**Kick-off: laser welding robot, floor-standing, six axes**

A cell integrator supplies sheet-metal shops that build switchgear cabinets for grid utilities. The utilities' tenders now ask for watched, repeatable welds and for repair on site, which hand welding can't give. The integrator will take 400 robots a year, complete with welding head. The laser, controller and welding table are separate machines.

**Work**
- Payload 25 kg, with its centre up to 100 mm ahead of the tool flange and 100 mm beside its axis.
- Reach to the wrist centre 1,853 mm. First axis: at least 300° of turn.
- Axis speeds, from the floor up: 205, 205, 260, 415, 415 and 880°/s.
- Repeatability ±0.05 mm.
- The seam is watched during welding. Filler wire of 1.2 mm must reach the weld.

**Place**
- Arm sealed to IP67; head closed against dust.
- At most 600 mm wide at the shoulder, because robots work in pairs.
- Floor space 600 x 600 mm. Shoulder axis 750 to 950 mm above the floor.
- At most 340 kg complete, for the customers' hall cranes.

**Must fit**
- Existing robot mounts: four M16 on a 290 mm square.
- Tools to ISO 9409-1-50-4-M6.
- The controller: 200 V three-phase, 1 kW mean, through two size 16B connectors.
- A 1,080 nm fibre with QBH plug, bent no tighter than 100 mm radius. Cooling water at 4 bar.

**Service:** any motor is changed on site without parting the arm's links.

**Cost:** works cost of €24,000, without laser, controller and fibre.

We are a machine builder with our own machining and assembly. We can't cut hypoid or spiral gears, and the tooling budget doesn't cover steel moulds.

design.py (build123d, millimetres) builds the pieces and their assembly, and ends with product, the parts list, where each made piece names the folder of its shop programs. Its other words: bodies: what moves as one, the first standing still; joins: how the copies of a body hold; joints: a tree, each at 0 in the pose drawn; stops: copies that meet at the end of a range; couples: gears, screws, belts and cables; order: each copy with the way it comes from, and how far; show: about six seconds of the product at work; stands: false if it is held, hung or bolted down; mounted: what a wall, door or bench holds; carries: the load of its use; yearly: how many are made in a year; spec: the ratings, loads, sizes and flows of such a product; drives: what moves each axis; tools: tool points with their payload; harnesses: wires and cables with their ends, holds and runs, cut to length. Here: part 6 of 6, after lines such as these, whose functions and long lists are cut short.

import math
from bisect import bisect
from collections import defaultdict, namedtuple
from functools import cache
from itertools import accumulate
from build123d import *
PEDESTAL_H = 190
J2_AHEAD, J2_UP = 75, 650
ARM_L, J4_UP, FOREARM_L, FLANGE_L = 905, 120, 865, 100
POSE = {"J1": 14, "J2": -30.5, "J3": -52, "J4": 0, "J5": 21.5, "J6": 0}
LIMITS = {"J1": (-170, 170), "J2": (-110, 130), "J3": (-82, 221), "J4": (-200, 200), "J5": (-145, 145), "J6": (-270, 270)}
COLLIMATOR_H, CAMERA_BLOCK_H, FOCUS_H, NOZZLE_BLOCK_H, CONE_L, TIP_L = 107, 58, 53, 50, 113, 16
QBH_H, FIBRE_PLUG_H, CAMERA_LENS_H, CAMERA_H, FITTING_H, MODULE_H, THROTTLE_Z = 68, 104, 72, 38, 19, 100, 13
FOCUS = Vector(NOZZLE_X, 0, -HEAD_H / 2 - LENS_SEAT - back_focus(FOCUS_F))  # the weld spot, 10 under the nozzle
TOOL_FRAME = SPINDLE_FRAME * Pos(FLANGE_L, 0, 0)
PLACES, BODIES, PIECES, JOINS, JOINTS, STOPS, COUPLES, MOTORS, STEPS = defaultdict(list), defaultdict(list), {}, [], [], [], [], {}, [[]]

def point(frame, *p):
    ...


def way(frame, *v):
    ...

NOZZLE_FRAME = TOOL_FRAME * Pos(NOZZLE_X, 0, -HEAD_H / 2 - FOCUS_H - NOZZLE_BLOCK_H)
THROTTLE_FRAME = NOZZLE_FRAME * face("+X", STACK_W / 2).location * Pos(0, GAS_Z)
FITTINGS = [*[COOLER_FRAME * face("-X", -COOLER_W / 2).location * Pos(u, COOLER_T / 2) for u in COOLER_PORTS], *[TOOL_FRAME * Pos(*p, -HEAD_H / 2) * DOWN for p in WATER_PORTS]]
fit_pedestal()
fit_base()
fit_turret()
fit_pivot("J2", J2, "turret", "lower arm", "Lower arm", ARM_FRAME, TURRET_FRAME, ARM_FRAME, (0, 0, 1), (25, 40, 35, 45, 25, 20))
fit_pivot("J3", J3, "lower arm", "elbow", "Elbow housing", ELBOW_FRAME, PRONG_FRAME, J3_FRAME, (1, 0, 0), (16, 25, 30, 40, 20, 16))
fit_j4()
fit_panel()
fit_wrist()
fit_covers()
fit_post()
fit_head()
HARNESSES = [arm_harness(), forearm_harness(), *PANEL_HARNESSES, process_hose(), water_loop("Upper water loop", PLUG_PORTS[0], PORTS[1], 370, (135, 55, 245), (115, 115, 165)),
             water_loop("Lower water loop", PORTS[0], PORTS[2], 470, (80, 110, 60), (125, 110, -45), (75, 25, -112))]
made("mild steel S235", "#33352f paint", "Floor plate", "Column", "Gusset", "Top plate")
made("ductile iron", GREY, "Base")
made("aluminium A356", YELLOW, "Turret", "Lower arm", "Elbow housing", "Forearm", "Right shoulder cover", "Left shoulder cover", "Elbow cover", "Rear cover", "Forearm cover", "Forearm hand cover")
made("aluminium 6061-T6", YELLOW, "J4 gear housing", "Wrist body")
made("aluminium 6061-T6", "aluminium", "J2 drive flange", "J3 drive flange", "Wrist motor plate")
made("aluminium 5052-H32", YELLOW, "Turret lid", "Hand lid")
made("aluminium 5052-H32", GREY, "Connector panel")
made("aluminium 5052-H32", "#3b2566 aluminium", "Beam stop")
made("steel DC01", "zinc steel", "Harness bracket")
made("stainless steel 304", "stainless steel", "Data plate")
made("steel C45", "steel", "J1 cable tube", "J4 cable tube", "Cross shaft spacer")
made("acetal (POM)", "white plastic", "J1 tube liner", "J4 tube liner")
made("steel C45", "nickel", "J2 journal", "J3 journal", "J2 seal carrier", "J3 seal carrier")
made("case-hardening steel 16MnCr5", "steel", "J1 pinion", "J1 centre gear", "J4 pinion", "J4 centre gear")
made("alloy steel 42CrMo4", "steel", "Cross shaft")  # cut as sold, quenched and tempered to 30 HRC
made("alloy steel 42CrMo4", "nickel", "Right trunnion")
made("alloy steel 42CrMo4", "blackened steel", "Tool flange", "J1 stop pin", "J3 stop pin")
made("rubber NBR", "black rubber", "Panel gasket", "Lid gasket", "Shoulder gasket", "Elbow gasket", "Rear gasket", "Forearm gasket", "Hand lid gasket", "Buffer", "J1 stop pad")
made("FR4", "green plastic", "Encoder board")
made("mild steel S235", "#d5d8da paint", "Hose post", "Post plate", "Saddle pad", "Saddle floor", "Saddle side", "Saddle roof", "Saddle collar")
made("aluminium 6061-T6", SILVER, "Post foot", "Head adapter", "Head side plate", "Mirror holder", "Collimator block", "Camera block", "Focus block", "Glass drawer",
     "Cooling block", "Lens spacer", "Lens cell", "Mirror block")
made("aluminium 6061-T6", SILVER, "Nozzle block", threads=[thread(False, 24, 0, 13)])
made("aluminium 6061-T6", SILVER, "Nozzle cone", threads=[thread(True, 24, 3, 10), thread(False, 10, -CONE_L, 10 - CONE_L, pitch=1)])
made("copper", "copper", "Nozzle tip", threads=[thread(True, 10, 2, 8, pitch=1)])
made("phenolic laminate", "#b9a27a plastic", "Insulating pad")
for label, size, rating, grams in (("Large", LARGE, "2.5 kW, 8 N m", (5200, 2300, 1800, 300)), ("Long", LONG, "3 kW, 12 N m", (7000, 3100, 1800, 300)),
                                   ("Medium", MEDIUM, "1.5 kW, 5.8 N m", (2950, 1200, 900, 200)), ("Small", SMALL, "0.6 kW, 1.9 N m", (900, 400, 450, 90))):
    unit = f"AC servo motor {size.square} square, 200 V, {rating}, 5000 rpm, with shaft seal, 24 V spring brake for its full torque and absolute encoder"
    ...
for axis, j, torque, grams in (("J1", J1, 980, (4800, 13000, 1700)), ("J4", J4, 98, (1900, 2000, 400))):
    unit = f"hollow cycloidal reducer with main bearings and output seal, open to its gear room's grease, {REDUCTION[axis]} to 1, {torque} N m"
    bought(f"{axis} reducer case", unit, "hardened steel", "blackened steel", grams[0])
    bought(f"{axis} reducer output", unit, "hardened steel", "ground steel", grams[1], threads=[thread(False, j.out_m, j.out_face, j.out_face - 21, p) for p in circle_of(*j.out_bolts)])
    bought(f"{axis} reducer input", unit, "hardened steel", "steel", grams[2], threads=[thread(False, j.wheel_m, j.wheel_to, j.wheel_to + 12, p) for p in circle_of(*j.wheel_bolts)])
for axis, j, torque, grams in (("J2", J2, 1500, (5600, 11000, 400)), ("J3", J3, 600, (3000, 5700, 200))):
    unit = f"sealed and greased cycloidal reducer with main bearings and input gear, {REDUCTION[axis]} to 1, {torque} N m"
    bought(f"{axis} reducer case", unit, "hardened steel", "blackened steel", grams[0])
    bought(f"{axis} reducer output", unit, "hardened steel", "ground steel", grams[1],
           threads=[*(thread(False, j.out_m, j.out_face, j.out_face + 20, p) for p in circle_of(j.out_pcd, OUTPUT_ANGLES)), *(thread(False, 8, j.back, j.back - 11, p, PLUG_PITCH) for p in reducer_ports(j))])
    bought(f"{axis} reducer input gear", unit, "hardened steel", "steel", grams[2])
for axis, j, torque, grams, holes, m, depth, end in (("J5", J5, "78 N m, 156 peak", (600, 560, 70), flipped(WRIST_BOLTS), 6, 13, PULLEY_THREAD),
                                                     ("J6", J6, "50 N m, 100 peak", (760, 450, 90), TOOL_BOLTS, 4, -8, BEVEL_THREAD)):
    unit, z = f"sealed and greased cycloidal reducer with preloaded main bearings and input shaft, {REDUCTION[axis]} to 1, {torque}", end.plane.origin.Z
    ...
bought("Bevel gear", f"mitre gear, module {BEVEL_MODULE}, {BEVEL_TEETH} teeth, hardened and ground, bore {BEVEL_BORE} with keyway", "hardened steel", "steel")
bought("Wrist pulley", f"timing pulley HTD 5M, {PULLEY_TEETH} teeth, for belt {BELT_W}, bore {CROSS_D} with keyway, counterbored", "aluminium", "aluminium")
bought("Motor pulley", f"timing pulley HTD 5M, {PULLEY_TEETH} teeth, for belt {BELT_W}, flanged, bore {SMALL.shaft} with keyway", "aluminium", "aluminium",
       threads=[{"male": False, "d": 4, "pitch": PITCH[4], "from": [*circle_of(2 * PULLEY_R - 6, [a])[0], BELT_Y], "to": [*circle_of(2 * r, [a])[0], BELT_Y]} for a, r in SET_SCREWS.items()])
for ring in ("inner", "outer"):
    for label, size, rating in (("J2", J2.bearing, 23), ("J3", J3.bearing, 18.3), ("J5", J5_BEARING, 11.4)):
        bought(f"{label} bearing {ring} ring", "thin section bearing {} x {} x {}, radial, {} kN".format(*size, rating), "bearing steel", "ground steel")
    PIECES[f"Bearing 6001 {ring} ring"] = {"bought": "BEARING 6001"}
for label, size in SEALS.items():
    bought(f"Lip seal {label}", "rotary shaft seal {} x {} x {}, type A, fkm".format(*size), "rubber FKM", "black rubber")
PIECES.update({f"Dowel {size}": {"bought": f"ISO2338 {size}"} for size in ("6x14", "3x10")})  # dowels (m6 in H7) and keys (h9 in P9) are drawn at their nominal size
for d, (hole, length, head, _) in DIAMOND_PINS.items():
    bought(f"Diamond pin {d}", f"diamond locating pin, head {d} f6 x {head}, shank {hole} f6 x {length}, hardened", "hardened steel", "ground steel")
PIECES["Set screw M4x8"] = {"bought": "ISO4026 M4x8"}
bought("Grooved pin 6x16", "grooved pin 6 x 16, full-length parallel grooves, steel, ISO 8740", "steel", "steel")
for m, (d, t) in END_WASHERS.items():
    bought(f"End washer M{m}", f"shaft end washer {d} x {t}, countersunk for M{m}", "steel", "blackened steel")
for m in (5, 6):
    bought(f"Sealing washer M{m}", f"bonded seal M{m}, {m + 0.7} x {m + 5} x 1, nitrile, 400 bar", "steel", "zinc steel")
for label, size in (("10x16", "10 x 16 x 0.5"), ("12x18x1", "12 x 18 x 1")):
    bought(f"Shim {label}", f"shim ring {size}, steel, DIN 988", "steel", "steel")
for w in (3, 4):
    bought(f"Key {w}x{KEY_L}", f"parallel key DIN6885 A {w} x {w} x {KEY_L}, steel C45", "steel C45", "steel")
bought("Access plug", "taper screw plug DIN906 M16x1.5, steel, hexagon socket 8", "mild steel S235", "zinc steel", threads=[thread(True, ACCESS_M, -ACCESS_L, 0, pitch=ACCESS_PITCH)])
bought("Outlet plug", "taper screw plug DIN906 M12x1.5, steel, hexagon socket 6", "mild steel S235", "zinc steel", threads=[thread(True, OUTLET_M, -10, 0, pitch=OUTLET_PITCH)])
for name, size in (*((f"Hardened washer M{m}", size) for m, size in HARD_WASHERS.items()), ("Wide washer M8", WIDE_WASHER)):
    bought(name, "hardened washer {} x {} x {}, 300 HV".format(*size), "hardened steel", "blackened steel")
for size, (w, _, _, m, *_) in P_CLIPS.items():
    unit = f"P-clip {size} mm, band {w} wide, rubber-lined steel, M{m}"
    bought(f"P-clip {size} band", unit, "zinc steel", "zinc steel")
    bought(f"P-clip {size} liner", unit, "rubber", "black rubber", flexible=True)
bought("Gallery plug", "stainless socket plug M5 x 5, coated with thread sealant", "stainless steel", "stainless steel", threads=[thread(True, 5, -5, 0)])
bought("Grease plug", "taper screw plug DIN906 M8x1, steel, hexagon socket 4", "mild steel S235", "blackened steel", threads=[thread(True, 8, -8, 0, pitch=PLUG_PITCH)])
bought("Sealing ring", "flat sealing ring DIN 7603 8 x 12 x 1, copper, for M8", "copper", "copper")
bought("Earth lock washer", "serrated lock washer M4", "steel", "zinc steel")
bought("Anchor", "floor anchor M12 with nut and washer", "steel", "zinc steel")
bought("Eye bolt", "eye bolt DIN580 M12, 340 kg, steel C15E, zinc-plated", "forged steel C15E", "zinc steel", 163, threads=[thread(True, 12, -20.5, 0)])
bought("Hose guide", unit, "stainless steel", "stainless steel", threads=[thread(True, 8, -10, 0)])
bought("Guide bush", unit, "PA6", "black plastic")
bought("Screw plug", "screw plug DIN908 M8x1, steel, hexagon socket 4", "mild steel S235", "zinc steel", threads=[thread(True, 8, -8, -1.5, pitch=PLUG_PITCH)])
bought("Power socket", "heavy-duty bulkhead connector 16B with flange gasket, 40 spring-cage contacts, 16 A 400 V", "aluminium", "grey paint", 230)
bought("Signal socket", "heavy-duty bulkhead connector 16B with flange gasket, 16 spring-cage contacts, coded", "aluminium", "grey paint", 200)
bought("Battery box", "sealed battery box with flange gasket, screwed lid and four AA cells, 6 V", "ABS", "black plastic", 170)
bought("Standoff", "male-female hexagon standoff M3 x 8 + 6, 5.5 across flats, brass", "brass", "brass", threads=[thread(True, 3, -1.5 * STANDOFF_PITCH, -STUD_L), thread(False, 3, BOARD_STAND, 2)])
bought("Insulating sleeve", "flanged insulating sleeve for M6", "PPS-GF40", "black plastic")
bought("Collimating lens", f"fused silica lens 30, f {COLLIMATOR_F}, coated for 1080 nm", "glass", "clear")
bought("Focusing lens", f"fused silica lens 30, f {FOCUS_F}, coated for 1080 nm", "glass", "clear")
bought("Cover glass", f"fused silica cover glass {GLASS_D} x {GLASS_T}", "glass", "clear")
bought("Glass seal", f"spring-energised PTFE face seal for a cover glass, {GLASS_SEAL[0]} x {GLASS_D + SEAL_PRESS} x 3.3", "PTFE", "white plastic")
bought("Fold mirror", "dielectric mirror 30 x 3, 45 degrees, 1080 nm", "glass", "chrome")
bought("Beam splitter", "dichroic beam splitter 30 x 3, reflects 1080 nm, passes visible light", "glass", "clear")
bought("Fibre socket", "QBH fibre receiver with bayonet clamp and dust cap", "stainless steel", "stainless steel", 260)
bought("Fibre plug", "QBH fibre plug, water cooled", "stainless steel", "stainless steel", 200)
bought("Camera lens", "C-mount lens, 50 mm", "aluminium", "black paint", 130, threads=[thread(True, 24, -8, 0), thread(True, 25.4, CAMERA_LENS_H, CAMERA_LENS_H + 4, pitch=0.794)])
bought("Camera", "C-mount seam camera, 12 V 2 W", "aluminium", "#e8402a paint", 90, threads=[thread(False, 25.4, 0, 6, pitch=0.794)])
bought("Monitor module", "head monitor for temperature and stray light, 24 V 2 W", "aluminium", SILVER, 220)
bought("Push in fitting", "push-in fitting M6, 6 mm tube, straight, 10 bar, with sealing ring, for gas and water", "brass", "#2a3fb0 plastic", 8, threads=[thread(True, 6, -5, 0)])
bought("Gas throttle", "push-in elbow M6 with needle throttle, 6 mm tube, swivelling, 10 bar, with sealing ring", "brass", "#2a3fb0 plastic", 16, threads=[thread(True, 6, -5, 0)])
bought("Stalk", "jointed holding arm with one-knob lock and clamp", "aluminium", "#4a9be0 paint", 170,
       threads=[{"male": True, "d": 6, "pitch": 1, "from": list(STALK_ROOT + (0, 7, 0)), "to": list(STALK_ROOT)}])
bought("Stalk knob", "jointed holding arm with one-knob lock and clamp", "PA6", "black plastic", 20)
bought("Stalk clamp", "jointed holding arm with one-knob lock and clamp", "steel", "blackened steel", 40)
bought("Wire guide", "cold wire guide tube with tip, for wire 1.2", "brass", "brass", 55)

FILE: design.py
def nozzle_at(x, y, z, lean=0, turn=0):
    head = Rot(0, 0, turn) * Rot(lean, 0, 0)
    wrist = (Pos(x, y, z) * head * Pos(-FOCUS - (FLANGE_L, 0, 0))).position
    out, high = math.hypot(wrist.X, wrist.Y) - J2_AHEAD, wrist.Z - PEDESTAL_H - J2_UP
    span, fore, swing = math.hypot(out, high), math.hypot(FOREARM_L, J4_UP), math.atan2(wrist.Y, wrist.X)
    arm = math.atan2(out, high) - math.acos((ARM_L ** 2 + span ** 2 - fore ** 2) / (2 * ARM_L * span))
    rise = math.atan2(high - ARM_L * math.cos(arm), out - ARM_L * math.sin(arm)) - math.atan2(J4_UP, FOREARM_L)
    seen = (Rot(0, 0, math.degrees(swing)) * Rot(0, -math.degrees(rise), 0)).inverse() * head
    u, v, w = way(seen, 1, 0, 0), way(seen, 0, 1, 0), way(seen)
    angles = swing, arm, rise + arm, math.atan2(-u[1], u[2]), math.acos(u[0]), math.atan2(-v[0], -w[0])
    return {axis: round(math.degrees(a) - POSE[axis], 1) for axis, a in zip(POSE, angles)}


SEAM = [nozzle_at(1100, y, 700, 15) for y in range(-300, 301, 150)]
SHOW = [{"move": nozzle_at(1100, -300, 850), "seconds": 1.1}, {"move": SEAM[0], "seconds": 0.5}, *({"move": move, "seconds": 0.5, "steady": True} for move in SEAM[1:]),
        {"move": nozzle_at(1000, 300, 950), "seconds": 0.5}, {"move": nozzle_at(-900, 400, 1100, -25, 135), "seconds": 1.3}, {"move": dict.fromkeys(POSE, 0), "seconds": 1.3}]
# Rated is at most the motor's torque through its gearing, at 0.8 on J1 and J4, 0.85 on J2 and J3 and 0.75 on J5 and J6; the gearing sets the peak.
RATINGS = {"J1": (800, 2450, 205), "J2": (1460, 3750, 205), "J3": (550, 1500, 260), "J4": (80, 240, 415), "J5": (67, 150, 415), "J6": (37, 90, 880)}  # N m rated and peak, degrees a second

product = {
    "name": "Six-axis laser welding robot, 25 kg, 1853 mm reach",
    "yearly": 400,
    "pieces": PIECES,
    "bodies": dict(BODIES),
    "joins": JOINS,
    "joints": sorted(JOINTS, key=lambda j: j["name"] not in LIMITS),
    "stops": STOPS,
    "couples": COUPLES,
    "drives": [{"joint": axis, "by": [MOTORS[axis][2], MOTORS[axis][5]], "rated": rated, "peak": peak, "speed": speed, "brake": True, **({"with": "J5"} if axis == "J6" else {})}
               for axis, (rated, peak, speed) in RATINGS.items()],
    "tools": [{"on": "Tool flange-1", "at": point(TOOL_FRAME, 0, 0, 0), "payload_kg": 25}],  # the head's 7 kg are a part of it
    "carries": [{"on": ["Tool flange-1"], "newtons": 245}],
    "harnesses": HARNESSES,
    "order": STEPS[0],
    "show": SHOW,
    "stands": False,
    "mounted": ["Floor plate-1", *[f"Anchor-{k + 1}" for k in range(4)]],
    "spec": {"grams": 290000,  # the arm's 210 kg, and an estimated 73 for the pedestal and 7 for head and post
             "ip": 67,  # of the arm; the head is only closed against dust
             "volts": 200, "watts": 1000, "mates": [["Tool flange-1", "PCD 50"]],
             "flows": [{"of": "argon", "bar": 0.01, "in": point(THROTTLE_FRAME, 10, 0, THROTTLE_Z), "out": point(NOZZLE_FRAME, 0, 0, 2 - CONE_L - TIP_L), "bore": 2.5},
                       *({"of": "water", "bar": 4, "in": point(a, 0, 0, 10), "out": point(b, 0, 0, 10), "bore": 2.5} for a, b in (FITTINGS[1::-1], FITTINGS[2:]))]},
}
